**Hand-over after the visit to the food warehouse**

The customer packs food for charities and wants the hall disinfected at night, without staff near the light. They need a mobile robot that carries UV-C lamps through the aisles by itself. We expect to build 20 a year. It is a mid-priced machine: cost matters, but reliability comes first.

**Work**
- Treat 300 m² of floor in half an hour, and run for 2 hours on a charge. Recharge unattended.
- Use the lamps from their store: T5, 842 × 15 mm, 40 W, 254 nm, four-pin G10q base at one end. Their own staff change them on site.
- Cross the hall at 0.8 m/s or more, and sidestep round pallets without shunting.

**Hall**
- It must turn on the spot in a 700 mm aisle and pass a door 2,050 mm high.
- Dry, dusty concrete with 3 mm dips, ramps up to 5° and open loading-dock edges.
- Whatever the lamps shine on must stand that light, two hours a night.

**People**
- The hall is cleared before each run. If somebody still walks in, the lamps must go out.
- It must warn before it lights, and stop when it touches something at treatment speed.
- The emergency stop must be within easy reach of a standing person. Its mounting must bear a 200 N blow.
- A steady 60 N push at 1.75 m height, from any side, must not topple the robot.

**Handling**
- 65 kg at most, since it travels between sites on a van with a tail lift.

---

## What the hall asks for

In 1,800 s at a slow 0.10 m/s, less 30 s of warning and a 4 s check for people every 5 m, the robot covers 164 m. So it needs a treated strip of 300 / 164 = 1.8 m, or 0.9 m to each side. The lamps therefore have to shine all round.

The hard load case is the push. The lamps must stand high to reach the shelves, and the aisle limits the base. I budget 54 kg, but the pieces add up to nearer 57.6 kg. Tipping is worked with the lighter figure (530 N), and wheels, drives and shoe posts with the heavier (565 N, 141 N a wheel).

## Choices that set the layout

| Question | Chosen | Alternative, and why it loses |
|---|---|---|
| Drive | Four omni wheels on the diagonals, 212 mm from the centre | Two driven wheels and castors need fewer motors, but cannot sidestep. Three omni wheels can, but their tipping edge is only 106 mm out, against 150 |
| Lamp carrier | Four upright lamps on a 200 mm square round a 35 mm mast | A 150 mm column in the middle would shade 64° of each lamp's 360°; the mast shades 14° |
| Tipping | Steel shoes 7 mm above the floor, beside the wheels | Wheels alone hold 530 × 150 / 1,772 = 45 N at the upper hub: too little |
| Cage joints | Metal fittings | Printed nylon fittings weigh less, but their bores would see 14 / (2π × 0.0177 × 0.8) = 160 W/m² of UV-C, taking 14 W per lamp |

The battery lies low, on a 6 mm steel deck. Four posts bridge it and carry an 80 mm square column, which holds most of the electronics and the lamp fixture. Inverter and ballasts sit directly under the lamps, so the 120 V leads stay short.

## Staying upright

Each wheel has a shoe on either side. The soles reach 244 mm from the centre, so a rigid robot would hold 530 × 244 / 1,772 = 73 N. It first leans on its springs, which brings the estimate down to between 60 and 65 N. The shoes cannot move out much: they must stay inside the bumper's outline when it is pushed in.

With the whole weight on one shoe's rim, its 14 mm post sees a bending stress of (565 × 22 + 60 × 98) / 240 = 76 MPa at the tapped end.

At the mouth of the lower hub, the 35 × 2 mm mast bends with 60 × 776 / 1,619 = 29 MPa.

## Four wheels on an uneven floor

Four rigid wheels would not all touch, so each rides on a swing arm. Its spring gives 12.3 × (172 / 132)² = 20.9 N/mm at the wheel. In a 3 mm dip the wheel keeps 141 − 20.9 × 3 / 4 = 125 N. It can rise 4.6 mm and drop 4.

| Each drive | Needed | Given |
|---|---|---|
| Torque: 5° ramp, 0.5 m/s² | (49 + 29 + 17 N rolling) × 0.0625 / 2.83 = 2.1 N m | 0.32 × 20 × 0.8 = 5.1 N m; held to 4 |
| Speed at 1 m/s | 0.71 m/s at the rim, 108 rpm | 150 rpm |
| Brake on the ramp | 49 × 0.0625 / 2.83 = 1.1 N m | 0.15 × 20 = 3 N m |

The 20:1 ratio is a 12:1 planetary gearbox and an 18 to 30 tooth belt. The belt puts the motor beside the axle; four motors in line with their axles would meet in the middle.

At three times the wheel's load, borne by the outer row of rollers, the 15 mm axle sees 420 × 74.5 / 331 = 95 MPa at the outer bearing. That 6002 bearing carries 420 × 95.5 / 21 = 1.9 kN, within its static rating of about 2.8 kN.

## Light, people and edges

A radio stop receiver collects the stop button, bumper switches, handset and door transmitter. It drops the contactor, the drives' torque and the lamp guard. Four presence radars look through the nylon torso; each has a contact in both guard channels. Each channel holds one of two lamp relays in series. A siren and flashing strips warn first.

The stop button faces upward on the hood's roof, 100 mm from the centre. On the hood's side, a steady push would overturn the robot at 530 × 244 / 880 = 147 N, even without the lean. Here it presses the robot on to its wheels, which stand 150 mm out. The hand comes between two lamps, whose cups begin 79 mm from the button's middle.

A laser scanner looks out of a slot between two rings. Two sensors beside it watch the floor 510 mm ahead of the front wheels. A stop from 1 m/s takes about 260 mm, and 380 down the ramp.

The bumper floats on rubber mounts with 10 mm of travel. From 0.1 m/s the robot should stand within 9 mm of a touch. At higher speeds it relies on the scanner, the sonars and a depth camera that looks down.

## Making twenty a year

No part repays a casting or injection mould.

| Pieces | Material | Process and what it asks |
|---|---|---|
| Deck | S235 steel, 6 mm | Laser, drill, tap; flat |
| Bumper, skirt, bell halves | ABS, 3 mm | Vacuum forming; leaning walls, rounded edges |
| Slot rings | ABS | Routed from sheet |
| Slot core, torso, hatch, sensor holders | PA12 | Powder printing; bosses at no extra tooling |
| Swing arms, pivot lugs | 6061-T6 | Milling; bores in one clamping |
| Axles | C45 steel | Turned, journals ground |
| Column and its plates | 6061-T6 | Sawn and laser-cut, welded |
| Boxes, shelf, camera bracket | 5052-H32, 2 mm | Laser, bend |
| Hubs, elbows, tees; caps | 6061-T6, anodised black | Milled with 5 mm blends; caps turned |
| Mast, arms | 6063-T6 tube | Sawn, bonded in a jig |
| Anti-tip posts, shoes | Free-cutting steel | Turned, blackened |

Motors with brakes, omni wheels, battery, sensors, inverter and ballasts are bought.

## Leads, assembly and service

Supply and data for the lamps enter the column at 600 mm and rise inside it. Each lamp's double-insulated lead runs through its lower arm and the hub into the hood. Two plugged loops behind the box let hood and cage lift off together.

The wheel modules are built on the bench and hung under the deck. Battery, bumper, skirt and rings follow, then column, electronics, torso and lamp fixture. The bell closes last, held by magnets, so the column's boards and fuses are reached by pulling it off.

For a lamp, one screw and a cap come off. The lamp is lifted 45 mm, its foot swung outward, and it is drawn down.

## Check against the brief

The changes called for below are not yet in the model that follows, and each of them holds up its release.

| Target | Verdict |
|---|---|
| 300 m² in half an hour | To be tested: travel fits a 1.8 m strip, but the dose on floor and shelves must be measured |
| 2 h run | Met by calculation: 25.6 V × 30 Ah × 0.85 / 270 W = 2.4 h when new. The battery must be replaced before it has lost a sixth of its capacity |
| Unattended charging | Open: the robot has its contacts, but the dock is still to be designed or chosen, then tested with it |
| Lamps from store, changed on site | Met: G10q sockets, 842 mm lamps; the pins need 39 mm of the 45 mm lift, and the foot 34 of a 40 mm swing forward or back to pass the hood |
| 0.8 m/s, sidestepping | Met: 1 m/s forward; sideways limited to 0.3 |
| 700 mm aisle, 2,050 mm door | Met: turning circle 592 mm, height 1,828 mm |
| 3 mm dips | Met while rolling: the arm can drop 4 mm, and the wheel keeps 125 N. In a hard stop there, the front shoes may touch |
| 5° ramps | Drive and brakes suffice; missed at the foot, where 94 × tan 5° = 8.2 mm meets 7 mm under the shoes, so they rub. The shoes must hang higher; how much has to be worked out together with the push, since the robot then leans further |
| Dock edges | To be tested on dusty concrete |
| UV ageing | Cage metal; painted plastics, cables and the stop button to be tested |
| Lamps out for a person, warning | The warning is to be tested. The guard misses: it is no certified safety function. It must become one, with radars rated to protect people and the whole chain assessed to ISO 13849-1, which costs more; whether such radars fit inside the torso, and see people through it from a moving robot, must still be checked |
| Stop on touch | To be tested: 9 of 10 mm used |
| Stop within reach, 200 N | Height met at 956 mm (ISO 13850: 600 to 1,700), and a press from above does not overturn the robot; easy reach only from the left, since from the right the hand goes 375 mm in, past the mast; mounting to be tested |
| 60 N at 1.75 m | To be tested; almost no margin. Some 6 kg of steel low in the base must add 6 × 9.81 × 244 / 1,772 = 8 N, but the higher shoes take part of that back; the push, springs, drives and stopping distances then need new sums |
| 65 kg | To be weighed: 57.6 kg by estimate, and 63.6 with the added steel, which leaves 1.4 kg for the rated radars |
| Middle price, reliability first | Not costed. Reliability not shown: the life of belts, rollers and fan must be worked out, and the unfiltered fan slots tried in dust |

Four weak spots remain. The stop button is pressed from above, but a steady sideways push on its head still overturns the robot well below 200 N: 530 × 244 / 946 = 137 N even without the lean. If the guard fails, the hand that presses the button comes between lit lamps, about 100 mm from each, and bare skin takes their UV-C. For both reasons a new place for the stop must be worked out: out of the lamps' light, reached from every side, and where a push does not tip the robot. A hard stop may bring a front shoe to the floor, so the sum for the shoes' new height must include that dive. A battery change means raising skirt and rings 203 mm on to four rests, which I accept because the dock is to do the daily charging.

design.py (build123d, millimetres) builds the pieces and their assembly, and ends with product, the parts list, where each made piece names the folder of its shop programs. Its other words: bodies: what moves as one, the first standing still; joins: how the copies of a body hold; joints: a tree, each at 0 in the pose drawn; holds_by: the pair that keeps a setting, or hand, or load; stops: copies that meet at the end of a range; couples: gears, screws, belts and cables; followers: pushed along until they touch; rolls: how it runs on the floor; springs: their two ends; cables: drawn only; order: each copy with the way it comes from, and how far; show: about six seconds of the product at work; along: threaded on before the wire is fixed; flexes: a piece that bends as the hinge; yearly: how many are made in a year; spec: the ratings, loads, sizes and flows of such a product; drives: what moves each axis. Part 1 of 5:

FILE: design.py
"""UV-C disinfection robot: a holonomic base with a ballast box and a cage of four germicidal tubes. Forward is +x."""
import functools
import math

from build123d import *


UP = (Align.CENTER, Align.CENTER, Align.MIN)
DOWN = (Align.CENTER, Align.CENTER, Align.MAX)
CLEAR = {3: 3.4, 4: 4.5, 5: 5.5, 6: 6.6, 8: 9}  # clearance holes, ISO 273 medium
PITCH = {3: 0.5, 4: 0.7, 5: 0.8, 6: 1, 8: 1.25}
CLINCH_HOLE, STANDOFF_HOLE, STUD_HOLE = 5.4, 4.2, 4  # for M4 clinch nuts, M3 clinch standoffs and M4 clinch studs
SUNK_HEAD = 2.24  # ISO 10642: the head, in diameters
WIDE_M4 = 5  # where the holes of two bent pieces have to meet
PANEL_HOLE = 22.3  # IEC 60947-5-1 push buttons
SHEET, BEND_R = 2, 2
LEAD_IN = 0.5

# Bumper, skirt and rings: in plan a rounded square of four side arcs and four corner arcs
COVER_WALL, SEAM = 3, 0.5
GROUND_CLEARANCE = 30
BASE_HALF, BASE_CORNER, SIDE_SWEEP = 275, 76, 2.5  # half width; where the corner arcs and the side arcs have their centres
WAIST_Z, WAIST_GAP = 92, 4  # the bumper slides under the skirt's hem; trims, brackets and mounts take up to 1.9 of the gap
BUMPER_RIM, SKIRT_HEM = WAIST_Z - WAIST_GAP / 2, WAIST_Z + WAIST_GAP / 2
BUMPER_FOOT_HALF, BUMPER_EDGE_R = 267, 16
SKIRT_HEM_HALF, SKIRT_KNEE_Z, SKIRT_KNEE_HALF, SKIRT_KNEE_R = 271, 106, 269, 30  # the bumper stands proud of the hem by twice what opens a switch
SKIRT_TOP, SKIRT_TOP_HALF, SKIRT_EDGE_R = 186, 237, 5
RING_T = 10
LOWER_RING_HALF, LOWER_RING_R = 235, 8
UPPER_RING_Z, UPPER_RING_T, UPPER_RING_HALF, UPPER_RING_R = 222, 9, 207, 5
BELL_STEP, BELL_STEP_HALF = 3, 191.5  # the bell closes round this step
OPENING_R, OPENING_FRONT, OPENING_CORNER = 138, 104, 12  # room for the battery
CORE_R, CORE_FRONT = 160, 110
LIGHT_SWEEP, LIGHT_H, LIGHT_T, LIGHT_LEAD_X = 76, 10, 3, -26
VENT_D, VENT_PITCH, VENT_ROWS, VENT_COLUMNS, VENT_Z = 5, 10, 4, 9, 135  # rear grille
COVER_POSTS = [(x, y) for x in (-100, 100) for y in (-112, 112)]
COVER_POST_D, COVER_POST_THREAD = 12, 14
WELL_IN, WELL_OUT, WELL_W = 106, 249, 144  # wheel openings in the bumper's floor

# The bumper floats on four rubber mounts, each under a bracket that carries a switch; four posts end its travel
BUMPER_TRAVEL, MOUNT_Y, MOUNT_D, MOUNT_H, MOUNT_PLATE, MOUNT_THREAD, MOUNT_STUD = 10, 240, 20, 30, 2, 6, 12
BUMP_BRACKET_W, BUMP_BRACKET_T, BUMP_BRACKET_R = 40, 3, 3
BUMP_BRACKET_IN, BUMP_BRACKET_OUT, BUMP_BRACKET_SCREW = 230, 257, (12, 241)
BUMP_SWITCH_Z, BUMP_SWITCH_HOLE, BUMP_SWITCH_L = 84, 12.2, 24
PLUNGER_D, PLUNGER_IN, PLUNGER_OUT, PLUNGER_STROKE = 6, 6.5, 13.5, 11
STOP_POST_AT, STOP_POST_D, STOP_POST_L, STOP_POST_TAPER, STOP_POST_THREAD = (36, 244.9), 25, 52, 15, 16
PAN_Z = GROUND_CLEARANCE + COVER_WALL

# An anti-tip shoe hangs from the deck on each side of each wheel, just clear of the floor; its post passes through the bumper
TIP_POST_AT, TIP_POST_D, TIP_POST_THREAD, TIP_POST_PLAY = (114, 222), 14, 22, 1
SHOE_Z, SHOE_D, SHOE_T, SHOE_CHAMFER = 7, 50, 10, 3
SHOE_TOP = SHOE_Z + SHOE_T

# Bell, torso and neck rings
BELL_HALF, BELL_CORNER, BELL_FLARE_TOP = 198, 62, 470
BELL_Z = UPPER_RING_Z + UPPER_RING_T
BELL_LEAN = 0.03  # draft at the seam
BELL_PLAY, BELL_GAP = 0.1, 1  # at each trimmed rim, and more under the neck ring
RAIL_Z, RAIL_L, RAIL_T, RAIL_W, GLUE_LINE = 243, 283, 10, 16, 0.1  # inside the bell's seams
MAGNET_D, MAGNET_T, MAGNET_SEAT, MAGNET_ZS = 6, 3, 6.4, (262, 510)
RAIL_PIN_D, RAIL_PIN_L, RAIL_PIN_HOLE, RAIL_PIN_ZS = 5, 5, 5.6, (330, 440)
GRIP, GRIP_Z = (60, 18), 386  # finger slot under the hatch
TORSO_R = 127
NECK_Z, TOP_RING_Z = 538, 722
NECK_H, NECK_WEB, NECK_OD, NECK_SEAT = 12, 4, 259, 254.8
TOP_RING_BORE, NECK_BORE, NECK_RECESS, NECK_SPIGOT, NECK_SPIGOT_L = 242, 216, 240, 245, 5
NECK_STEP = (NECK_H - NECK_WEB) / 2
BELL_TOP, TORSO_Z, TORSO_TOP = NECK_Z - BELL_GAP, NECK_Z + NECK_H - NECK_STEP, TOP_RING_Z + NECK_STEP
TOP_BOSS_R, NECK_BOSS_R, TORSO_BOSS_D, TORSO_BOSS_H, TORSO_BOSSES = 101, 114, 11, 15, (-55, 55)
WINDOW_Z, WINDOW_X, BEZEL_PROUD = 638, 92, 3
BEZEL, SCOOP_MOUTH, SCOOP_FLOOR = (176, 162, 44), (196, 146, 44), (120, 96, 16)  # width, height, corner radius
PANE, PANE_T, APERTURE = (118, 94, 15), 2, (108, 84, 10)
HATCH, HATCH_Z, HATCH_FLOOR_X, HATCH_SCREW_Z = (104, 118, 20), 460, -88, 44  # recess for the brake release, the main switch and the siren
MAIN_SWITCH_Y, MAIN_SWITCH_Z, MAIN_SWITCH_HOLE, MAIN_SWITCH_DEPTH = -33, 428, 20.2, 22
SIREN_Y, SIREN_Z, SIREN_HOLE, SIREN_THREAD, SIREN_DEPTH = 27, 491, 30.5, 30, 26  # IEC 60947-5-1, 30 mm
RELEASE_STROKE = 4

# Deck, battery and column
DECK_Z, DECK_T, DECK_HALF = 105, 6, 256
DECK_TOP = DECK_Z + DECK_T
COVER_POST_L, TIP_POST_L = SKIRT_TOP - COVER_WALL - DECK_TOP, DECK_Z - SHOE_TOP
WHEEL_WELL, WHEEL_WELL_U = (120, 106, 8), 186  # open to the edge, so that the wheel can slide off its hub
GROMMET_HOLE, GROMMET_BORE, GROMMET_OD, GROMMET_LIP = 25, 19, 31, 2
DECK_LEAD_AT = (95, 207)  # across and out from the middle of a side, so that no lead crosses the battery's way
BATTERY, BATTERY_R, BATTERY_PLAY = (195, 165, 170), 5, 1
PAD_L, PAD_T, PAD_FITTED = 150, 6, 4
SKID_W, SKID_T, SKID_Y, SKID_ENDS, SKID_SCREW_XS = 20, 10, 50, (-235, 90), (-190, 60)  # high enough to carry the battery over the deck's screw heads
BATTERY_STOP_W, BATTERY_STOP_H, BATTERY_STOP_FOOT, BATTERY_STOP_T, BATTERY_STOP_SCREW = 70, 30, 26, 3, (-17, 24)
BATTERY_Z = DECK_TOP + SKID_T
STRAP_W, STRAP_FOOT_Y, STRAP_H = 40, 110, SKID_T + BATTERY[2] + PAD_FITTED
STRAP_SCREWS = [(x, y) for x in (-10, 10) for y in (-100, 100)]
BRIDGE_POSTS = [(x, y) for x in (-60, 60) for y in (-95, 95)]
BRIDGE_POST_D, BRIDGE_POST_L, BRIDGE_POST_THREAD = 22, 190, 22
FLANGE_T, FOOT_PLATE, FOOT_NOTCH = 10, (160, 220, 15), (76, 64, 10)
FOOT_Z, COLUMN_TOP = DECK_TOP + BRIDGE_POST_L, TOP_RING_Z + NECK_H - NECK_STEP
REST_POSTS = [(x, y) for x in (-71, 71) for y in (-82, 82)]
REST_REACH, REST_W, REST_T, REST_PARKED = 45, 14, 3, 155
REST_Z = FOOT_Z + FLANGE_T + COVER_POST_L
COLUMN_W, COLUMN_WALL, COLUMN_R, COLUMN_PLAY = 80, 5, 6, 0.35
COLUMN_FACE = COLUMN_W / 2
COLUMN_LEAD_Z = 600
TOP_FLANGE_D, FIXTURE_PCD = 150, 120

# Wheel modules. Four, one under each corner of the skirt: u runs out along the axle, v across it.
MODULES = [45 + 90 * k for k in range(4)]
WHEEL_U, WHEEL_R, ROW_PITCH, ROW_T, ROLLERS = 212, 62.5, 22, 10, 6
ROLLER_L, ROLLER_D, ROLLER_PIN = 36, 20, 4
WHEEL_BORE, WHEEL_PCD, WHEEL_W = 28, 44, ROW_PITCH + ROW_T
ARM_U, ARM_T, ARM_WEB = 123, 33, 6
ARM_TAIL, ARM_BOSS, ARM_NOSE, ARM_TOP, ARM_BOTTOM, ARM_SEAT = -50, -24, 144, 32.5, -26, 10.5
ARM_TAIL_T, ARM_CHIN, ARM_R = 15.5, (124, 6), 6.5
ARM_CREST, ARM_RAMP = 38.5, (40, 58)  # the bridge over the gearbox carries the wheel's twist
ARM_POCKET, ARM_POCKET_V, GEARBOX_ROOM = (26, 44, 7), 42, 57
BEARING_BORE, BEARING_OD, BEARING_W, BEARING_GAP, BEARING_SHOULDER = 15, 32, 9, 12, 26  # 6002-2RS
BEARING_SPAN = 2 * BEARING_W + BEARING_GAP
RETAINER_D, RETAINER_T, RETAINER_PCD, RETAINER_THREAD = 48, 2, 40, 8
AXLE_L, AXLE_JOURNAL, AXLE_SEAT, AXLE_COLLAR, AXLE_THREAD = 92, 15.01, 14.98, 19, 16
KEY_W, KEY_L, KEY_DEPTH, KEY_HUB_DEPTH, KEY_U = 5, 45, 3, 2.3, 186.5  # DIN 6885
HUB_FLANGE_D, HUB_FLANGE_T, HUB_SPIGOT, HUB_L = 56, 8, 27.96, 28
HUB_WASHER_D, HUB_WASHER_T = 25, 4
HUB_U = WHEEL_U - WHEEL_W / 2 - HUB_FLANGE_T
BELT_PITCH, BELT_W, BELT_TEETH, BELT_BACK, BELT_LAND = 5, 15, 60, 1.17, 0.57  # HTD 5M
AXLE_TEETH, MOTOR_TEETH, PULLEY_L, PULLEY_FACE, PULLEY_RIM = 30, 18, 28, 17, 1.5
PULLEY_U = HUB_U - PULLEY_L
SPACER_L, SPACER_BORE = PULLEY_U - ARM_U - BEARING_SPAN, 15.1
MOTOR_V, TENSION_TRAVEL = 89.5, 3
MOTOR_U = ARM_U + ARM_T - ARM_WEB
GEARBOX_D, GEARBOX_L, GEARBOX_PILOT, GEARBOX_PCD, GEARBOX_SHAFT = 52, 56, 25, 42, 12
MOTOR_L, BRAKE_D, BRAKE_L, ENCODER_D, ENCODER_L = 62, 37, 25, 40, 18
PIVOT_V, PIVOT_RISE, PIVOT_D, PIVOT_PIN, BUSH_OD, BUSH_FLANGE = 132, 17.5, 10, 9.96, 12, 1
LUG_T, LUG_W, LUG_NOSE, LUG_SCREW_PITCH, LUG_THREAD, LUG_PLAY = 12, 28, 12, 16, 12, 0.1
LUG_H = DECK_Z - WHEEL_R - PIVOT_RISE
LUG_US = (ARM_U - BUSH_FLANGE - LUG_PLAY - LUG_T, ARM_U + ARM_T + BUSH_FLANGE + LUG_PLAY)
PIN_GRIP, PIN_HEAD_D, PIN_HEAD_T, PIN_TAIL = LUG_US[1] + LUG_T - LUG_US[0] + 0.2, 14, 3, 4
CLIP_GROOVE_D, CLIP_GROOVE_W = 8, 1.3  # DIN 6799
ARM_MID_U, SPRING_V, STOP_V = ARM_U + ARM_T / 2, -40, 26
SPRING_OD, SPRING_WIRE, SPRING_COILS, SPRING_FREE = 17, 2.2, 6, 39.5
SPRING_FITTED = DECK_Z - WHEEL_R - ARM_SEAT
REBOUND_D, REBOUND_T = 16, 2
DROP_BOLT_D, DROP_BOLT_L, DROP_BOLT_HOLE = 8, 55, 10.5
BUMP_STOP_H, BUMP_ANGLE, DROOP_ANGLE = 6, 2, 1.75  # a wheel rises 4.6 mm and drops 4

# Electrics and sensors of the base
DRIVE_AT, DRIVE_SIZE, DRIVE_SCREW_PITCH, SOCKET_PROUD = (-64, 216), (64, 42, 26), 74, 3
# Two cliff sensors look out of each corner, and see the floor 220 mm beyond the wheels; a stop from 0.3 m/s takes 34 mm.
CLIFF_TURNS, CLIFF_R, CLIFF_Z, CLIFF_DIP = (25, 65), 173, 78, 26  # about the corner arc's centre
CLIFF_SIZE, CLIFF_SCREW_PITCH, CLIFF_HOLDER, CLIFF_PILOT, CLIFF_WINDOW, CLIFF_BORE = (12, 18, 10), 26, (16, 36), (2.2, 8.5), 10, 7
# Two more stand on the upper ring and look out of the scanner slot, at the front wheels' tracks 510 mm ahead of them.
# A stop from 1 m/s takes 260 mm, on a dusty floor too, and 380 down a 5 degree ramp.
LOOKOUT_AT, LOOKOUT_TURN, LOOKOUT_DIP, LOOKOUT_RISE = (148, 65), 9, 24, 10  # where the beam enters the ring
LOOKOUT_L, LOOKOUT_TONGUE, LOOKOUT_SLOT = 13, (13, 3), (-26.5, 34)
SONAR_ACROSS, SONAR_Z, SONAR_HOLE, SONAR_L, SONAR_TILT = 75, 62, 19, 22, 10
CONTACT_ACROSS, CONTACT_W, CONTACT_T, CONTACT_FROM, CONTACT_KNEE, CONTACT_SCREW_Y, CONTACT_SCREW_PITCH = 50, 32, 3, 168, 212, 201, 12
CONTACT_RAMP, CONTACT_RAMP_L, CONTACT_TAP, CONTACT_SLOT = 30, 33, 26, (38, 18, 4.5)
SCANNER_X, SCANNER_Z, SCANNER_W, SCANNER_SCREW_PITCH = 140, 162, 50, 40
SCANNER_WEB_X, SCANNER_FOOT_X, SCANNER_BRACKET_W, SCANNER_BRACKET_T = 103, 131, 56, 3
SCANNER_FOOT_SCREWS = [(121, -16), (121, 16)]
CAMERA_TILT, CAMERA_BACK, CAMERA_WING, CAMERA_BRACKET_W, CAMERA_SCREW_PITCH = 25, 36, 36, 64, 45
CAMERA, CAMERA_SEAT, CAMERA_BRACKET_SCREW = (90, 25, 25), 20, 18
COMPUTER, COMPUTER_Z, COMPUTER_SCREWS = (117, 108, 48), 387, [(a, b) for a in (-20, 20) for b in (-60, 60)]
FUSE_BOX, FUSE_BOX_Z, FUSE_BOX_SCREWS = (56, 90, 30), 380, [(0, -51), (0, 51)]
CONTACTOR, CONTACTOR_Z, CONTACTOR_SCREWS = (44, 50, 45), 475, [(-28, 0), (28, 0)]
GUARD, GUARD_Z, GUARD_Y, GUARD_SCREWS = (24, 40, 18), 366, 17, [(0, -26), (0, 26)]  # control fuse and charge diode
RECEIVER, RECEIVER_Z, RECEIVER_SCREWS = (70, 80, 35), 604, [(0, -46), (0, 46)]
RADAR, RADAR_ZS, RADAR_SCREWS = (40, 30, 14), {270: 690, 180: 690, 90: 690, 0: 564}, [(-26, 0), (26, 0)]  # by the column's face; in front it is under the cameras
IMU_X, IMU_SCREW_PITCH = -63, 34
BOARD, BOARD_T, BOARD_LIFT = (76, 96, 3), 1.6, 10
BOARD_HOLES = [(a, b) for a in (-30, 30) for b in (-43, 43)]
POWER_BOARD_Z, CONTROL_BOARD_Z = 484, 374
POWER_PLUGS = {"battery": (-27, -27), "computer": (27, -27), "stop": (-29, 24), "contactor": (-18, 40), "precharge": (-5, 40), "radar": (13, 40), "link": (0, -39), "scanner": (27, 26), "release": (-29, -4), "siren": (-20, 28)}
CONTROL_PLUGS = {"link": (-4, 40), "bus": (0, -41), "imu": (-30, -4), "light": (-30, -26), "tower": (-30, 22), "usb": (22, 28), "lookout": (22, -30)}
LAMP_PLUGS = {"supply": (27, -26), "inverter": (27, 31), "tower": (0, -40), "switch": (-29, -22), "status": (-29, 4), "guard": (-29, 18), "fan": (10, 40)}

# Adapter and ballast box
ADAPTER_D, ADAPTER_T, ADAPTER_BOSS_D, ADAPTER_BORE = 254, 5, 170, 30
ADAPTER_SPIGOT, ADAPTER_PILOT, ADAPTER_PILOT_L = 59.4, 69.2, 3
CLAMP_RING_BORE, CLAMP_RING_T = 90, 3
BOX_Z, STEP_Z, BOX_TOP = 745, 843, 917
BOX_W, BOX_FLANGE, BOX_BORE = 240, 20, 60
HOOD_X, HOOD_Y, CORNER_GAP = 250, 284, 0.5
HOOD_SCREW_Z, HOOD_SIDE_SCREW_X, HOOD_END_SCREW_Y = 872, -104, 58
SHELF_TAB, SHELF_TAB_H, SHELF_PLAY = 40, 40, 0.4
SHELF_FLANGE_END, SHELF_LIP, SHELF_WINDOW = 60, 18, (160, 200, 10)
SHELF_SCREWS = [(x, y) for x in (-108, 108) for y in (-70, 70)]
BALLAST, BALLAST_X, BALLAST_SCREW_PITCH = (40, 196, 28), 52, 208
TERMINAL_X, TERMINAL_SCREW_PITCH = -94, 44
ROOF_STANDOFF_HOLE, ROOF_STANDOFF_L, ROOF_STANDOFF_THREAD, TERMINAL = 7.1, 10, 7, (20, 34, 24)
HANG_Z = BOX_TOP - ROOF_STANDOFF_L
BOX_EARTH_AT, SHELF_EARTH_AT, HOOD_EARTH_AT = (-20, -100), (-94, 42), (45, 900)
INVERTER, INVERTER_X, INVERTER_LIFT = (82, 170, 55), 66, 8
INVERTER_SCREWS = [(INVERTER_X + a, y) for a in (-27, 27) for y in (-93, 93)]
LAMP_BOARD_AT = (-64, 58)
FAN_Z, FAN_W, FAN_T, FAN_PITCH, FAN_SLOTS = 795, 60, 15, 50, (28, 44, 52, 55, 52, 44, 28)
INLET_SLOT, INLET_SLOTS = (60, 4), [(55, z) for z in range(774, 823, 8)]  # rear wall
SWITCH_X, SWITCH_Z = -93, 766
STOP_X, STOP_Y = 0, 100  # on the hood's roof, and inside the wheels' track, so that a blow presses the robot down
STATUS_Y, STATUS_Z, STATUS_CUTOUT, STATUS_SCREW_PITCH, STATUS_FLANGE = -99, 800, 21, 30, (28, 40, 4)  # connector size 3A
MAINS_Y, MAINS_Z, MAINS_HOLE = -62, 812, 16.2
GLAND_Z, STATUS_GLAND_AT, GLAND_HOLE = 890, (-106, 864), 12.5

# Lamp cage
LAMP_SQUARE, LAMP_D, LAMP_L, LAMP_Z = 200, 15, 842, 958  # T5 tube; its four-pin G10q base points down
LAMP_RADIUS = LAMP_SQUARE / math.sqrt(2)
LAMP_BASE_D, LAMP_BASE_L, LAMP_END_L, LAMP_IN_BASE, SOCKET_D, SOCKET_L = 18.5, 25, 20, 15, 22, 16
TUBE_D, TUBE_WALL, FITTING_D, WAIST_D, SOCKET_BORE, PASSAGE_D = 35, 2, 42, 40, 35.4, 30
RIM_R, MOUTH_CHAMFER = 1, 0.8
BLEND_R = 5  # where the legs of a fitting meet
LOWER_ARM_Z, UPPER_ARM_Z = BOX_TOP + FITTING_D / 2, 1772
HUB_REACH, HUB_STOP, CUP_REACH, CUP_STOP = 58, 30, 62, 34
ARM_TUBE_L, MAST_L = round(LAMP_RADIUS - HUB_STOP - CUP_STOP, 1), UPPER_ARM_Z - LOWER_ARM_Z - 2 * HUB_STOP
CUP_RISE, TEE_RISE, ELBOW_LEDGE, TEE_LEDGE = 52, 44, 30, 16
LEDGE_BORE, LEDGE_T, LIP_BORE, HUB_FLOOR = 22.4, 4, 34, -11
SOCKET_SEAT, SOCKET_LAP = LAMP_Z - SOCKET_L - LOWER_ARM_Z, 10  # the socket stands proud of its seat, so that the pins keep 8 mm from metal
SOCKET_LEAD_HOLE, ELBOW_FLOOR, ELBOW_WAY_D, ELBOW_WAY_Z = 16, -15, 14, -7
CUSHION_T, CUSHION_D, CUSHION_BORE, CUSHION_NOTCH_D, CUSHION_LOBES = 6, 35.6, 18.2, 6, 6
CAP_H, CAP_R, CAP_SPIGOT, CAP_SPIGOT_L, CAP_SCREW_DROP, CAP_THREAD = 12, 6, 35, 14, 7, 9
GROOVE_W, CAP_SEAT_L, LIP_CHAMFER = CUSHION_T + 0.2, CAP_SPIGOT_L + 1, (SOCKET_BORE - LIP_BORE) / 2
PIPE_STRAP_AT, PIPE_STRAP_W, PIPE_STRAP_T, PIPE_STRAP_FOOT, PIPE_STRAP_HOLE = 68.5, 14, 2, 38, 30
PIPE_STRAP_GAP = 0.4  # its feet stand this far off the hood, so that the screws pull it tight
LEAD_HOLE_D, COLLAR_D, COLLAR_HOLE, COLLAR_L = 19, 23.2, 24, 4  # the lower hub's collar takes the lamp leads through the hood
COLLAR_END, COLLAR_ROOT, COLLAR_RELIEF = -FITTING_D / 2 - COLLAR_L, -16, 48


def turned(point, angle):
    """A point turned about the upright axis."""
    return tuple(round(v, 3) for v in Vector(*point).rotate(Axis.Z, angle))[: len(point)]


def around(diameter, count, start=0):
    return [turned((diameter / 2, 0), start + 360 * k / count) for k in range(count)]


def facing(point, normal, x_dir=None):
    return Plane(origin=point, x_dir=x_dir, z_dir=normal).location


def on_axle(u, v=0, rise=0):
    """In a wheel module: z along the axle, x across it, y up."""
    return facing((u, v, WHEEL_R + rise), (1, 0, 0), (0, 1, 0))


def on_column(side, z, across=0, lift=0):
    """On a face of the column: z out of it, y up."""
    return Rot(0, 0, side) * facing((COLUMN_FACE + lift, across, z), (1, 0, 0), (0, 1, 0))


FLIP = Rot(180, 0, 0)
SIDES = [angle - 45 for angle in MODULES]
REAR = SIDES[1]
MOUNTS = [turned((0, MOUNT_Y), side) for side in SIDES]
BUMP_BRACKET_SCREWS = [turned((s * BUMP_BRACKET_SCREW[0], BUMP_BRACKET_SCREW[1]), side) for side in SIDES for s in (-1, 1)]
BUMP_SWITCH_AT = facing((0, BUMP_BRACKET_OUT, BUMP_SWITCH_Z), (0, 1, 0), (1, 0, 0))
STOP_POSTS = [turned(STOP_POST_AT, side) for side in SIDES]
TIP_POSTS = [turned((s * TIP_POST_AT[0], TIP_POST_AT[1]), side) for side in SIDES for s in (-1, 1)]
DROP_BOLTS = [turned((ARM_MID_U, SPRING_V), m) for m in MODULES]
CLIFF_SEAT = Pos(CLIFF_R, 0, CLIFF_Z) * Rot(0, CLIFF_DIP - 90, 0)  # the sensor looks along -z
CLIFF_TURNED = [Rot(0, 0, side) * Pos(BASE_CORNER, BASE_CORNER) * Rot(0, 0, turn) for side in SIDES for turn in CLIFF_TURNS]
CLIFF_SEATS = [place * CLIFF_SEAT for place in CLIFF_TURNED]
LOOKOUT_SEAT = Pos(-LOOKOUT_RISE / math.tan(math.radians(LOOKOUT_DIP)), 0, LOOKOUT_RISE) * Rot(0, LOOKOUT_DIP - 90, 0)
LOOKOUT_PLANS = [Pos(LOOKOUT_AT[0], s * LOOKOUT_AT[1]) * Rot(0, 0, s * LOOKOUT_TURN) for s in (-1, 1)]
LOOKOUTS = [Pos(0, 0, BELL_Z + BELL_STEP) * place for place in LOOKOUT_PLANS]
LOOKOUT_SEATS = [place * LOOKOUT_SEAT for place in LOOKOUTS]
# At the sides and behind, where the scanner is blind, and in front for what lies under its slot
SONAR_SPOTS = [(SIDES[0], -SONAR_ACROSS), (REAR, SONAR_ACROSS), (REAR, -SONAR_ACROSS), (SIDES[2], SONAR_ACROSS), (SIDES[3], SONAR_ACROSS), (SIDES[3], -SONAR_ACROSS)]
SKID_SCREWS = [(x, s * SKID_Y) for s in (-1, 1) for x in SKID_SCREW_XS]
BATTERY_STOP_XS = (BATTERY[0] / 2 + BATTERY_PLAY + BATTERY_STOP_T, -BATTERY[0] / 2 - BATTERY_PLAY)
BATTERY_STOP_SCREWS = [(x + BATTERY_STOP_SCREW[0], s * BATTERY_STOP_SCREW[1]) for x in BATTERY_STOP_XS for s in (-1, 1)]
LUG_SCREWS = [turned((u + LUG_T / 2, PIVOT_V + s * LUG_SCREW_PITCH / 2), m) for m in MODULES for u in LUG_US for s in (-1, 1)]
DRIVE_SCREWS = [turned((DRIVE_AT[0] + s * DRIVE_SCREW_PITCH / 2, DRIVE_AT[1]), side) for side in SIDES for s in (-1, 1)]
DECK_GROMMETS = [turned(DECK_LEAD_AT, side) for side in SIDES]
CONTACTS = [Rot(0, 0, REAR) * Pos(s * CONTACT_ACROSS, CONTACT_KNEE, GROUND_CLEARANCE - CONTACT_T) for s in (-1, 1)]
CONTACT_HOLES = [(s * CONTACT_SCREW_PITCH / 2, CONTACT_SCREW_Y - CONTACT_KNEE) for s in (-1, 1)]
CONTACT_SCREWS = [tuple((place * Pos(*spot)).position)[:2] for place in CONTACTS for spot in CONTACT_HOLES]
CONTACT_TAP_AT = Pos(0, 0, CONTACT_T / 2) * Rot(CONTACT_RAMP, 0, 0) * Pos(0, CONTACT_TAP, CONTACT_T / 2)
ADAPTER_SCREWS, NECK_SCREWS = ([turned((r, 0), half + angle) for half in (0, 180) for angle in TORSO_BOSSES] for r in (TOP_BOSS_R, NECK_BOSS_R))
FIXTURE_SCREWS = around(FIXTURE_PCD, 4)
IMU_SCREWS = [(IMU_X, s * IMU_SCREW_PITCH / 2) for s in (-1, 1)]
BALLAST_SCREWS = [(a * BALLAST_X, s * BALLAST_SCREW_PITCH / 2) for a in (-1, 1) for s in (-1, 1)]
TERMINAL_SCREWS = [(TERMINAL_X, s * TERMINAL_SCREW_PITCH / 2) for s in (-1, 1)]
LAMP_BOARD_POSTS = [(LAMP_BOARD_AT[0] + a, LAMP_BOARD_AT[1] + b) for a, b in BOARD_HOLES]
PIPE_STRAP_SCREWS = [turned((PIPE_STRAP_AT, s * PIPE_STRAP_HOLE), m) for m in MODULES for s in (-1, 1)]
HOOD_SCREWS = [Rot(0, 0, half) * facing(point, normal) for half in (0, 180) for point, normal in (((HOOD_SIDE_SCREW_X, -HOOD_Y / 2, HOOD_SCREW_Z), (0, -1, 0)), ((HOOD_X / 2, HOOD_END_SCREW_Y, HOOD_SCREW_Z), (1, 0, 0)))]
BOARD_POSTS = [on_column(270, z + b, a) for z in (POWER_BOARD_Z, CONTROL_BOARD_Z) for a, b in BOARD_HOLES]
UNIT_SCREWS = [on_column(side, z + b, a) for side, z, spots in ((0, COMPUTER_Z, COMPUTER_SCREWS), (90, FUSE_BOX_Z, FUSE_BOX_SCREWS), (90, CONTACTOR_Z, CONTACTOR_SCREWS)) for a, b in spots]
GUARDS = [on_column(180, GUARD_Z, s * GUARD_Y) for s in (1, -1)]
GUARD_MOUNTS = [place * Pos(*spot) for place in GUARDS for spot in GUARD_SCREWS]
RADARS = [on_column(side, z) for side, z in RADAR_ZS.items()]
RECEIVER_AT = on_column(180, RECEIVER_Z)
SAFETY_MOUNTS = [place * Pos(*spot) for place in RADARS for spot in RADAR_SCREWS] + [RECEIVER_AT * Pos(*spot) for spot in RECEIVER_SCREWS]
CAMERA_BRACKET_SCREWS = [on_column(0, WINDOW_Z, s * CAMERA_BRACKET_SCREW) for s in (-1, 1)]
HATCH_SCREWS = [on_column(180, HATCH_Z + s * HATCH_SCREW_Z) for s in (-1, 1)]
COLUMN_GROMMETS = [on_column(side, COLUMN_LEAD_Z) for side in (90, 270)]
CAMERA_SEATS = [Pos(COLUMN_FACE + SHEET / 2, 0, WINDOW_Z) * Rot(half, 0, 0) * Pos(0, 0, CAMERA_BACK / 2) * Rot(0, CAMERA_TILT, 0) * facing((SHEET / 2, 0, CAMERA_SEAT), (1, 0, 0), (0, 1, 0)) for half in (0, 180)]
BOX_RIGHT_WALL = facing((0, -BOX_W / 2, 0), (0, -1, 0), (1, 0, 0))  # on the walls: z out of them, y up
FAN_WALL = facing((0, BOX_W / 2, FAN_Z), (0, 1, 0), (-1, 0, 0))
FAN_SCREWS = [FAN_WALL * Pos(a * FAN_PITCH / 2, b * FAN_PITCH / 2) for a in (-1, 1) for b in (-1, 1)]


def on_rear(width, y, z):
    """On the rear wall of a box of that width: z out of it, y up."""
    return facing((-width / 2, y, z), (-1, 0, 0), (0, -1, 0))


STATUS_SCREWS = [on_rear(BOX_W, STATUS_Y, STATUS_Z + s * STATUS_SCREW_PITCH / 2) for s in (-1, 1)]
GLANDS = [on_rear(HOOD_X, *spot) for spot in ((0, GLAND_Z), STATUS_GLAND_AT)]
EARTH_STUDS = [Pos(*BOX_EARTH_AT, BOX_Z), Pos(*SHELF_EARTH_AT, STEP_Z), on_rear(HOOD_X, *HOOD_EARTH_AT) * FLIP]  # z along the stud
SWITCH_AT = BOX_RIGHT_WALL * Pos(SWITCH_X, SWITCH_Z)
STOP_AT = Pos(STOP_X, STOP_Y, BOX_TOP) * Rot(0, 0, 90)
RELEASE_AT, MAIN_SWITCH_AT, SIREN_AT = (on_rear(-2 * HATCH_FLOOR_X, y, z) for y, z in ((0, HATCH_Z), (MAIN_SWITCH_Y, MAIN_SWITCH_Z), (SIREN_Y, SIREN_Z)))


# ---------------------------------------------------------------- Shared outlines


def plan_arcs(half, corner):
    """Centre distance and radius of a side arc, radius of a corner arc, and the point where the two meet."""
    back = SIDE_SWEEP * corner
    turn = math.atan2(1, 1 + SIDE_SWEEP)
    side_r = half + back
    return back, side_r, side_r - math.hypot(corner + back, corner), (side_r * math.cos(turn) - back, side_r * math.sin(turn))


def plan(half, z=0, corner=BASE_CORNER):
    """The base's rounded square."""
    _, _, corner_r, (x, y) = plan_arcs(half, corner)
    tip = corner + corner_r / math.sqrt(2)
    with BuildSketch(Plane.XY.offset(z)) as outline:
        with BuildLine():
            for quarter in range(4):
                points = [Vector(*p).rotate(Axis.Z, 90 * quarter) for p in ((x, -y), (half, 0), (x, y), (tip, tip), (y, x))]
                ThreePointArc(*points[:3])
                ThreePointArc(*points[2:])
        make_face()
    return outline.sketch


def plan_radius(half, corner, angle):
    """How far the rounded square lies from its middle in that direction."""
    back, side_r, corner_r, (x, y) = plan_arcs(half, corner)
    folded = math.radians(abs((angle + 45) % 90 - 45))
    cx, cy, r = (-back, 0, side_r) if folded < math.atan2(y, x) else (corner, corner, corner_r)
    along = cx * math.cos(folded) + cy * math.sin(folded)
    return along + math.sqrt(along**2 - cx**2 - cy**2 + r**2)


def edges_at(part, z):
    return [e for e in part.edges() if abs(e.start_point().Z - z) < 1e-3 and abs(e.end_point().Z - z) < 1e-3]


def opening(z=0):
    """The D-shaped room for the battery and the window for the scanner, through skirt and rings."""
    with BuildSketch(Plane.XY.offset(z)) as room:
        Circle(OPENING_R)
        with Locations((OPENING_FRONT + OPENING_R, 0)):
            Rectangle(2 * OPENING_R, 2 * OPENING_R, mode=Mode.SUBTRACT)
        fillet([v for v in room.vertices() if v.X > 0], OPENING_CORNER)
        with Locations((SCANNER_X, 0)):
            RectangleRounded(SCANNER_W + 6, SCANNER_W + 6, 7)
    return room.sketch


def bent_section(plane, line, t=SHEET, r=BEND_R):
    """Section of a sheet whose middle follows the line, with bends of inside radius r."""
    points = [Vector(*p) for p in line]
    ways = [(b - a).normalized() for a, b in zip(points, points[1:])]
    left, right, corners = [], [], []
    for k, point in enumerate(points):
        a, b = ways[max(k - 1, 0)], ways[min(k, len(ways) - 1)]
        mitre = Vector(-a.Y - b.Y, a.X + b.X) * (t / 2 / (1 + a.dot(b)))
        left.append(point + mitre)
        right.append(point - mitre)
        if 0 < k < len(ways):
            corners += zip((left[-1], right[-1]), (r, r + t) if a.cross(b).Z > 0 else (r + t, r))
    with BuildSketch(plane) as section:
        with BuildLine():
            Polyline(*right, *left[::-1], close=True)
        make_face()
        for point, radius in corners:
            fillet(section.vertices().sort_by_distance(point)[0], radius)
    return section.sketch


def lathe_section(points):
    """Half section (radius, z) of a round piece."""
    with BuildSketch(Plane.XZ) as section:
        with BuildLine():
            Polyline(*points, close=True)
        make_face()
    return section.sketch


# ---------------------------------------------------------------- Covers


BUMPER_SLOPE = (BASE_HALF - BUMPER_FOOT_HALF) / (WAIST_Z - GROUND_CLEARANCE)


@functools.cache
def bumper_body(wall=0, past=0):
    """The bumper's outside, or with a wall the room in it; past: how far it runs on above the rim."""
    floor, rim = GROUND_CLEARANCE + wall, BUMPER_RIM + past
    with BuildPart() as body:
        loft([plan(BASE_HALF - wall + BUMPER_SLOPE * (z - WAIST_Z), z) for z in (floor, rim)], ruled=True)
        fillet(edges_at(body.part, floor), BUMPER_EDGE_R - wall)
    return body.part


def bumper_openings():
    post = TIP_POST_D / 2 + TIP_POST_PLAY
    with BuildSketch(Plane.XY.offset(GROUND_CLEARANCE)) as cuts:
        for module in MODULES:
            with Locations(turned(((WELL_IN + WELL_OUT) / 2, 0), module)):
                RectangleRounded(WELL_OUT - WELL_IN, WELL_W, 12, rotation=module)
        with Locations(*TIP_POSTS):  # room for the bumper's travel round the anti-tip posts
            RectangleRounded(2 * (post + BUMPER_TRAVEL), 2 * (post + BUMPER_TRAVEL), post)
        for s in (-1, 1):  # the contacts' ramps rise through these
            with Locations(turned((s * CONTACT_ACROSS, CONTACT_KNEE + CONTACT_SLOT[1] / 2 - CONTACT_T), REAR)):
                RectangleRounded(*CONTACT_SLOT, rotation=REAR)
    return cuts.sketch


def on_band(side, across, z):
    """On the outside of the bumper's band: z out of it, y up."""
    back, side_r, _, _ = plan_arcs(BASE_HALF + BUMPER_SLOPE * (z - WAIST_Z), BASE_CORNER)
    out = math.sqrt(side_r**2 - across**2)
    return Rot(0, 0, side) * facing((across, out - back, z), (across / side_r, out / side_r, -BUMPER_SLOPE), (-out, across, 0))


SONARS = [on_band(side, across, SONAR_Z) for side, across in SONAR_SPOTS]
BUMPER_HOLES = {CLEAR[3]: CONTACT_SCREWS, CLEAR[6]: MOUNTS}
BAND_HOLE_DEPTH = 14
BAND_HOLES = {CLIFF_WINDOW: [seat * FLIP * Pos(0, 0, BAND_HOLE_DEPTH + COVER_WALL + 1) for seat in CLIFF_SEATS], SONAR_HOLE: [place * Pos(0, 0, 1) for place in SONARS]}


def make_bumper():
    """The black band and the floor pan, in one tray."""
    with BuildPart() as bumper:
        add(bumper_body())
        add(bumper_body(COVER_WALL, 1), mode=Mode.SUBTRACT)
        extrude(bumper_openings(), amount=BUMPER_EDGE_R, mode=Mode.SUBTRACT)
        with BuildSketch(Plane.XY.offset(GROUND_CLEARANCE)):
            for d, spots in BUMPER_HOLES.items():
                with Locations(*spots):
                    Circle(d / 2)
        extrude(amount=COVER_WALL, mode=Mode.SUBTRACT)
        for d, places in BAND_HOLES.items():
            with Locations(*places):
                Hole(d / 2, BAND_HOLE_DEPTH)
    return bumper.part


def make_cliff_holder():
    """A wedge, bonded inside the band; its nose finds the window. The corner arc's centre is at the origin"""
    into_band = Rot(0, 0, -CLIFF_TURNS[0]) * Pos(-BASE_CORNER, -BASE_CORNER)
    with BuildPart() as nose:
        with Locations(CLIFF_SEAT):
            Cylinder(CLIFF_WINDOW / 2 - 0.2, 2 * BAND_HOLE_DEPTH, align=DOWN)
        add(into_band * bumper_body(LEAD_IN), mode=Mode.INTERSECT)
    with BuildPart() as holder:
        with Locations(CLIFF_SEAT):
            Box(*CLIFF_HOLDER, 2 * BAND_HOLE_DEPTH, align=DOWN)
        add(into_band * bumper_body(COVER_WALL + GLUE_LINE), mode=Mode.INTERSECT)
        add(nose.part)
        with Locations(CLIFF_SEAT):
            Hole(CLIFF_BORE / 2)
            with GridLocations(0, CLIFF_SCREW_PITCH, 1, 2):
                Hole(CLIFF_PILOT[0] / 2, CLIFF_PILOT[1])
    return holder.part


def make_lookout_holder():
    """A wedge, bonded on the upper ring; its tongue finds the end of the beam's slot. The beam enters the ring at the origin"""
    play = 0.2
    with BuildPart() as holder:
        with Locations(LOOKOUT_SEAT * Pos(CLIFF_HOLDER[0] / 2, 0)):
            Box(2 * CLIFF_HOLDER[0], CLIFF_HOLDER[1], LOOKOUT_L, align=(Align.MAX, Align.CENTER, Align.MAX))
        split(bisect_by=Plane.XY)
        with BuildSketch():
            with Locations((LOOKOUT_SLOT[0] + play + LOOKOUT_TONGUE[0] / 2, 0)):
                SlotOverall(LOOKOUT_TONGUE[0], CLIFF_WINDOW - 2 * play)
        extrude(amount=-LOOKOUT_TONGUE[1])
        chamfer(holder.edges().group_by(Axis.Z)[0], LEAD_IN)
        with Locations(LOOKOUT_SEAT):
            Hole(CLIFF_BORE / 2)
            with GridLocations(0, CLIFF_SCREW_PITCH, 1, 2):
                Hole(CLIFF_PILOT[0] / 2, CLIFF_PILOT[1])
    return holder.part


SKIRT_SLOPE = (SKIRT_KNEE_HALF - SKIRT_TOP_HALF) / (SKIRT_TOP - SKIRT_KNEE_Z)


@functools.cache
def skirt_body(wall=0, past=0):
    """The skirt's outside, or with a wall the room in it; past: how far it runs on below the rim."""
    hem = (SKIRT_HEM_HALF - SKIRT_KNEE_HALF) / (SKIRT_KNEE_Z - WAIST_Z)
    knee, top = SKIRT_KNEE_Z - wall * (hem + SKIRT_SLOPE) / 2, SKIRT_TOP - wall
    cone = lambda z: SKIRT_TOP_HALF + SKIRT_SLOPE * (SKIRT_TOP - z) - wall * math.hypot(1, SKIRT_SLOPE)
    rim = SKIRT_HEM - past
    with BuildPart() as body:
        loft([plan(cone(knee) + hem * (knee - rim), rim), plan(cone(knee), knee), plan(cone(top), top)], ruled=True)
        fillet(edges_at(body.part, knee), SKIRT_KNEE_R - wall)
        fillet(edges_at(body.part, top), SKIRT_EDGE_R - wall)
    return body.part


def vent_holes():
    """Places of the grille's holes in the rear of the skirt, z out of the wall."""
    places = []
    for row in range(VENT_ROWS):
        z = VENT_Z + row * VENT_PITCH
        back, side_r, _, _ = plan_arcs(SKIRT_TOP_HALF + SKIRT_SLOPE * (SKIRT_TOP - z), BASE_CORNER)
        for column in range(VENT_COLUMNS):
            y = (column - (VENT_COLUMNS - 1) / 2) * VENT_PITCH
            x = math.sqrt(side_r**2 - y**2)
            places.append(facing((back - x, y, z), (-x / side_r, y / side_r, SKIRT_SLOPE)))
    return places

def make_skirt():
    with BuildPart() as skirt:
        add(skirt_body())
        add(skirt_body(COVER_WALL, 1), mode=Mode.SUBTRACT)
        extrude(opening(SKIRT_TOP), amount=-COVER_WALL, mode=Mode.SUBTRACT)
        with Locations(*[(x, y, SKIRT_TOP) for x, y in COVER_POSTS]):
            Hole(CLEAR[5] / 2, COVER_WALL)
        with Locations(*vent_holes()):
            Cylinder(VENT_D / 2, 4 * COVER_WALL, mode=Mode.SUBTRACT)
    return skirt.part


def make_lower_ring():
    """The silver floor of the scanner slot."""
    with BuildPart() as ring:
        extrude(plan(LOWER_RING_HALF), amount=RING_T)
        fillet(edges_at(ring.part, RING_T), LOWER_RING_R)
        extrude(opening(), amount=RING_T, mode=Mode.SUBTRACT)
        with Locations(*COVER_POSTS):
            Hole(CLEAR[5] / 2)
    return ring.part


def lookout_slots():
    """The far cliff sensors look through these"""
    back, ahead = LOOKOUT_SLOT
    with BuildSketch() as slots:
        with Locations(*LOOKOUT_PLANS), Locations(((back + ahead) / 2, 0)):
            SlotOverall(ahead - back, CLIFF_WINDOW)
    return slots.sketch


def make_upper_ring():
    """The silver roof of the scanner slot; the bell stands on it, round a step."""
    with BuildPart() as ring:
        extrude(plan(UPPER_RING_HALF, corner=BELL_CORNER), amount=UPPER_RING_T)
        fillet(edges_at(ring.part, UPPER_RING_T), UPPER_RING_R)
        extrude(plan(BELL_STEP_HALF, corner=BELL_CORNER), amount=UPPER_RING_T + BELL_STEP)
        extrude(opening(), amount=UPPER_RING_T + BELL_STEP, mode=Mode.SUBTRACT)
        extrude(lookout_slots(), amount=UPPER_RING_T + BELL_STEP, mode=Mode.SUBTRACT)
        with Locations(*COVER_POSTS):
            Hole(CLEAR[5] / 2)
    return ring.part


CORE_Z = SKIRT_TOP + RING_T
CORE_H = UPPER_RING_Z - CORE_Z


def make_slot_core():
    """The wall between the rings, cut back in front for the scanner's view."""
    with BuildPart() as core:
        with BuildSketch():
            Circle(CORE_R)
            with Locations((CORE_FRONT + CORE_R, 0)):
                Rectangle(2 * CORE_R, 2 * CORE_R, mode=Mode.SUBTRACT)
            offset(amount=-COVER_WALL, kind=Kind.INTERSECTION, mode=Mode.SUBTRACT)
            with Locations(*COVER_POSTS):
                Circle(9)
                Circle(CLEAR[5] / 2, mode=Mode.SUBTRACT)
        extrude(amount=CORE_H)
        with Locations((LIGHT_LEAD_X, 0, CORE_H / 2)):  # leads of the light strips
            Box(14, 2 * CORE_R, 6, mode=Mode.SUBTRACT)
    return core.part


def bell_flare(z):
    return max(BELL_FLARE_TOP - z, 0) / (BELL_FLARE_TOP - BELL_Z)


def bell_half(z, wall):
    """Half the bell's width at that height, less a wall: a parabola."""
    slope = 2 * (BELL_HALF - TORSO_R) * bell_flare(z) / (BELL_FLARE_TOP - BELL_Z)
    return TORSO_R + (BELL_HALF - TORSO_R) * bell_flare(z) ** 2 - wall * math.hypot(1, slope)


def bell_section(z, wall):
    """The front half of the bell at that height: it flares from the round neck to the rounded square."""
    flare, half = bell_flare(z), bell_half(z, wall)
    past = half * math.sin(math.radians(6))
    points = [(-past, -half - BELL_LEAN * past)]
    for angle in range(-90, 91, 6):
        r, c, s = plan_radius(half, BELL_CORNER * flare**1.6, angle), math.cos(math.radians(angle)), math.sin(math.radians(angle))
        points.append((r * c, r * s * (1 - BELL_LEAN * c * s**8)))
    points.append((-past, half + BELL_LEAN * past))
    with BuildSketch(Plane.XY.offset(z)) as section:
        with BuildLine():
            add(Edge.make_spline([Vector(*p) for p in points], parameters=list(range(len(points)))))
            Line(points[-1], points[0])
        make_face()
    return section.sketch


@functools.cache
def bell_body(wall=0, beyond=20):
    """The front half's outside, or with a wall the room in it. It runs on past the seam and beyond both rims."""
    low, high, rows = BELL_Z - beyond, BELL_TOP + beyond, 13
    with BuildPart() as body:
        loft([bell_section(low + (high - low) * k / (rows - 1), wall) for k in range(rows)])
    return body.part


@functools.cache
def make_front_bell():
    with BuildPart() as bell:
        with Locations((SEAM / 2, 0, BELL_Z + BELL_PLAY)):
            Box(2 * BELL_HALF, 3 * BELL_HALF, BELL_TOP - BELL_Z - 2 * BELL_PLAY, align=(Align.MIN, Align.CENTER, Align.MIN))
        add(bell_body(), mode=Mode.INTERSECT)
        add(bell_body(COVER_WALL), mode=Mode.SUBTRACT)
    return bell.part


def hatch_outline(x, grow=0):
    with BuildSketch(Plane.YZ.offset(x)) as outline:
        with Locations((0, HATCH_Z)):
            RectangleRounded(HATCH[0] + 2 * grow, HATCH[1] + 2 * grow, HATCH[2] + grow)
    return outline.sketch


def grip_outline(x):
    with BuildSketch(Plane.YZ.offset(x)) as outline:
        with Locations((0, GRIP_Z)):
            SlotOverall(*GRIP)
    return outline.sketch


def make_rear_bell():
    """The front half's shape, with a finger slot to pull it off by, and an opening that slides over the hatch"""
    with BuildPart() as bell:
        add(make_front_bell())
        extrude(hatch_outline(0, 1), amount=BELL_HALF, mode=Mode.SUBTRACT)
        extrude(grip_outline(0), amount=BELL_HALF, mode=Mode.SUBTRACT)
    return bell.part


def on_rail(side, heights):
    """On the seam face of the rail at the left (1) or right (-1): z into the rail."""
    return [facing((0, side * round(bell_half(z, COVER_WALL + RAIL_W / 2), 1), z), (1, 0, 0)) for z in heights]


def seam_rail(side):
    """Bonded inside a bell half along its seam. Four pairs of magnets hold the halves together with 38 N; a half weighs 6 N"""
    with BuildPart() as rail:
        with Locations((0, side * BELL_HALF / 2, RAIL_Z)):
            Box(RAIL_T, BELL_HALF, RAIL_L, align=(Align.MIN, Align.CENTER, Align.MIN))
        add(bell_body(COVER_WALL + GLUE_LINE), mode=Mode.INTERSECT)
        add(bell_body(COVER_WALL + RAIL_W), mode=Mode.SUBTRACT)
        with Locations(*on_rail(side, MAGNET_ZS)):
            Cylinder(MAGNET_SEAT / 2, MAGNET_T, align=UP, mode=Mode.SUBTRACT)
    return rail.part


def make_left_rail():
    """Its pins enter the right rail of the other half."""
    with BuildPart() as rail:
        add(seam_rail(1))
        with Locations(*on_rail(1, RAIL_PIN_ZS)):
            Cylinder(RAIL_PIN_D / 2, RAIL_PIN_L, align=DOWN)
        chamfer(rail.edges().group_by(Axis.X)[0], 1)
    return rail.part


def make_right_rail():
    with BuildPart() as rail:
        add(seam_rail(-1))
        with Locations(*on_rail(-1, RAIL_PIN_ZS)):
            Cylinder(RAIL_PIN_HOLE / 2, RAIL_T, align=UP, mode=Mode.SUBTRACT)
    return rail.part


def make_hatch():
    """A tub, flush with the bell, that sinks the brake release, the main switch and the siren; two legs reach back to the column"""
    floor = -HATCH_FLOOR_X
    with BuildPart() as hatch:
        extrude(hatch_outline(floor - COVER_WALL), amount=BELL_HALF)
        add(bell_body(), mode=Mode.INTERSECT)
        extrude(hatch_outline(floor, -5), amount=BELL_HALF, mode=Mode.SUBTRACT)
        with Locations(*[on_column(0, HATCH_Z + s * HATCH_SCREW_Z) for s in (-1, 1)]):
            Cylinder(7, floor - COLUMN_FACE, align=UP)
            Cylinder(CLEAR[4] / 2, floor, align=UP, mode=Mode.SUBTRACT)
            with Locations((0, 0, 4)):
                Cylinder(4.5, floor, align=UP, mode=Mode.SUBTRACT)
        for d, place in ((PANEL_HOLE, on_column(0, HATCH_Z)), (MAIN_SWITCH_HOLE, on_column(0, MAIN_SWITCH_Z, -MAIN_SWITCH_Y)), (SIREN_HOLE, on_column(0, SIREN_Z, -SIREN_Y))):
            with Locations(place):
                Cylinder(d / 2, floor - COLUMN_FACE + 1, align=UP, mode=Mode.SUBTRACT)
    return hatch.part


def make_neck_ring():
    """A silver band, screwed under the torso; the bell closes round its spigot."""
    with BuildPart() as ring:
        Cylinder(NECK_OD / 2, NECK_H, align=UP)
        chamfer(ring.edges().filter_by(GeomType.CIRCLE), LEAD_IN)
        Cylinder(NECK_SPIGOT / 2, NECK_SPIGOT_L, align=DOWN)
        Hole(NECK_BORE / 2)
        with Locations((0, 0, NECK_H - NECK_STEP)):
            Cylinder(NECK_SEAT / 2, NECK_STEP, align=UP, mode=Mode.SUBTRACT)
        with Locations((0, 0, NECK_STEP)):
            Cylinder(NECK_RECESS / 2, NECK_STEP + NECK_SPIGOT_L, align=DOWN, mode=Mode.SUBTRACT)
        with Locations(*NECK_SCREWS):
            Hole(CLEAR[4] / 2)
    return ring.part


def make_top_ring():
    """A silver band with a web inside, which lies between the torso and the adapter."""
    with BuildPart() as ring:
        Cylinder(NECK_OD / 2, NECK_H, align=UP)
        chamfer(ring.edges().filter_by(GeomType.CIRCLE), LEAD_IN)
        Cylinder(TOP_RING_BORE / 2, NECK_H, align=UP, mode=Mode.SUBTRACT)
        with Locations((0, 0, 0), (0, 0, NECK_H - NECK_STEP)):
            Cylinder(NECK_SEAT / 2, NECK_STEP, align=UP, mode=Mode.SUBTRACT)
    return ring.part


def window_outline(x, size, grow=0):
    with BuildSketch(Plane.YZ.offset(x)) as outline:
        with Locations((0, WINDOW_Z)):
            RectangleRounded(size[0] + 2 * grow, size[1] + 2 * grow, size[2] + grow)
    return outline.sketch


@functools.cache
def make_rear_torso():
    """A half shell. All its screws go in from below, so it comes off with the fixture in place."""
    with BuildPart() as torso:
        with BuildSketch(Plane.XY.offset(TORSO_Z)):
            Circle(TORSO_R)
            Circle(TORSO_R - COVER_WALL, mode=Mode.SUBTRACT)
        extrude(amount=TORSO_TOP - TORSO_Z)
        split(bisect_by=Plane.YZ.offset(SEAM / 2))
        for angle in TORSO_BOSSES:
            for r, z, d, depth in ((TOP_BOSS_R, COLUMN_TOP - TORSO_BOSS_H, CLEAR[4], TORSO_BOSS_H), (NECK_BOSS_R, TORSO_Z, 5, 10)):  # the lower takes an M4 heat-set insert
                with Locations(Rot(0, 0, angle) * Pos(r, 0, z)):
                    Box(TORSO_R - r - 1, TORSO_BOSS_D - 2, TORSO_BOSS_H - NECK_WEB - 1, align=(Align.MIN, Align.CENTER, Align.MIN))
                    Cylinder(TORSO_BOSS_D / 2, TORSO_BOSS_H, align=UP)
                    Cylinder(d / 2, depth, align=UP, mode=Mode.SUBTRACT)
    return torso.part


def make_front_torso():
    """The same half shell, with the raised bezel and the scoop of the sensor window."""
    crest = TORSO_R + BEZEL_PROUD
    with BuildPart() as bezel:
        extrude(window_outline(WINDOW_X - COVER_WALL, BEZEL), amount=crest)
        Cylinder(TORSO_R - 1, BOX_Z, align=UP, mode=Mode.SUBTRACT)
        loft([window_outline(WINDOW_X - COVER_WALL, SCOOP_FLOOR, 2), window_outline(crest + 1, SCOOP_MOUTH, 6)])
        Cylinder(crest, BOX_Z, align=UP, mode=Mode.INTERSECT)
    with BuildPart() as torso:
        add(make_rear_torso())
        add(bezel.part)
        loft([window_outline(WINDOW_X, SCOOP_FLOOR), window_outline(crest + 1, SCOOP_MOUTH)], mode=Mode.SUBTRACT)
        extrude(window_outline(WINDOW_X, APERTURE), amount=-COVER_WALL, mode=Mode.SUBTRACT)
    return torso.part


def make_sensor_pane():
    with BuildPart() as pane:
        with BuildSketch():
            RectangleRounded(*PANE)
        extrude(amount=PANE_T)
    return pane.part


# ---------------------------------------------------------------- Chassis

DECK_HOLES = {CLEAR[4]: SCANNER_FOOT_SCREWS + BUMP_BRACKET_SCREWS, CLEAR[5]: COVER_POSTS + LUG_SCREWS, CLEAR[6]: STOP_POSTS, CLEAR[8]: BRIDGE_POSTS + TIP_POSTS}
DECK_THREADS = {4: DRIVE_SCREWS + SKID_SCREWS, 5: STRAP_SCREWS + BATTERY_STOP_SCREWS, 6: DROP_BOLTS}


def deck_blank():
    with BuildSketch() as blank:
        add(plan(DECK_HALF))
        for module in MODULES:
            with Locations(turned((WHEEL_WELL_U + WHEEL_WELL[0] / 2, 0), module)):
                RectangleRounded(*WHEEL_WELL, rotation=module, mode=Mode.SUBTRACT)
        fillet(blank.vertices().sort_by_distance((0, 0))[-2 * len(MODULES):], WHEEL_WELL[2])
        with Locations(*DECK_GROMMETS):
            Circle(GROMMET_HOLE / 2, mode=Mode.SUBTRACT)
    return blank.sketch


def make_deck():
    with BuildPart() as deck:
        extrude(deck_blank(), amount=DECK_T)
        for d, spots in (*DECK_HOLES.items(), *DECK_THREADS.items()):
            with Locations(*spots):
                Hole(d / 2)
    return deck.part


def tapped_post(d, length, thread, depth):
    with BuildPart() as post:
        Cylinder(d / 2, length, align=UP)
        chamfer(post.edges().filter_by(GeomType.CIRCLE), LEAD_IN)
        with Locations(FLIP, Pos(0, 0, length)):
            Cylinder(thread / 2, depth, align=DOWN, mode=Mode.SUBTRACT)
            Cylinder((thread - PITCH[thread]) / 2, depth + 3 * PITCH[thread], align=DOWN, mode=Mode.SUBTRACT)
    return post.part


def make_cover_post():
    return tapped_post(COVER_POST_D, COVER_POST_L, 5, COVER_POST_THREAD)


def make_bridge_post():
    return tapped_post(BRIDGE_POST_D, BRIDGE_POST_L, 8, BRIDGE_POST_THREAD)


def make_anti_tip_post():
    return tapped_post(TIP_POST_D, TIP_POST_L, 8, TIP_POST_THREAD)


SHOE_PROFILE = [(SHOE_D / 2 - SHOE_CHAMFER, 0), (SHOE_D / 2, SHOE_CHAMFER), (SHOE_D / 2, SHOE_T - LEAD_IN), (SHOE_D / 2 - LEAD_IN, SHOE_T)]


def make_anti_tip_shoe():
    """The rim of its sole meets the floor when the robot leans; the chamfer leads it over a joint in the floor."""
    with BuildPart() as shoe:
        revolve(lathe_section([(0, 0), *SHOE_PROFILE, (0, SHOE_T)]), Axis.Z)
        with Locations(FLIP):
            CounterSinkHole(CLEAR[8] / 2, SUNK_HEAD * 8 / 2, counter_sink_angle=90)
    return shoe.part


def make_bump_bracket():
    """Hangs under the deck's edge, and carries a mount and a switch. The band never reaches it."""
    t = BUMP_BRACKET_T
    web, low, high = BUMP_BRACKET_OUT - t / 2, PAN_Z + MOUNT_H + t / 2, DECK_Z - t / 2
    with BuildPart() as bracket:
        extrude(bent_section(Plane.YZ, [(BUMP_BRACKET_IN, low), (web, low), (web, high), (BUMP_BRACKET_IN, high)], t, BUMP_BRACKET_R), amount=BUMP_BRACKET_W / 2, both=True)
        with Locations(*[(x, y, DECK_Z) for x, y in BUMP_BRACKET_SCREWS[:2]]):
            Hole(CLINCH_HOLE / 2, t)
        with Locations((0, MOUNT_Y, low + t / 2)):
            Hole(CLEAR[6] / 2, t)
        with Locations(BUMP_SWITCH_AT):
            Hole(BUMP_SWITCH_HOLE / 2, t)
    return bracket.part


STOP_POST_TIP = STOP_POST_D / 2 - BUMPER_SLOPE * (STOP_POST_TAPER - 1)
STOP_POST_PROFILE = [(STOP_POST_TIP - 1, 0), (STOP_POST_TIP, 1), (STOP_POST_D / 2, STOP_POST_TAPER)]
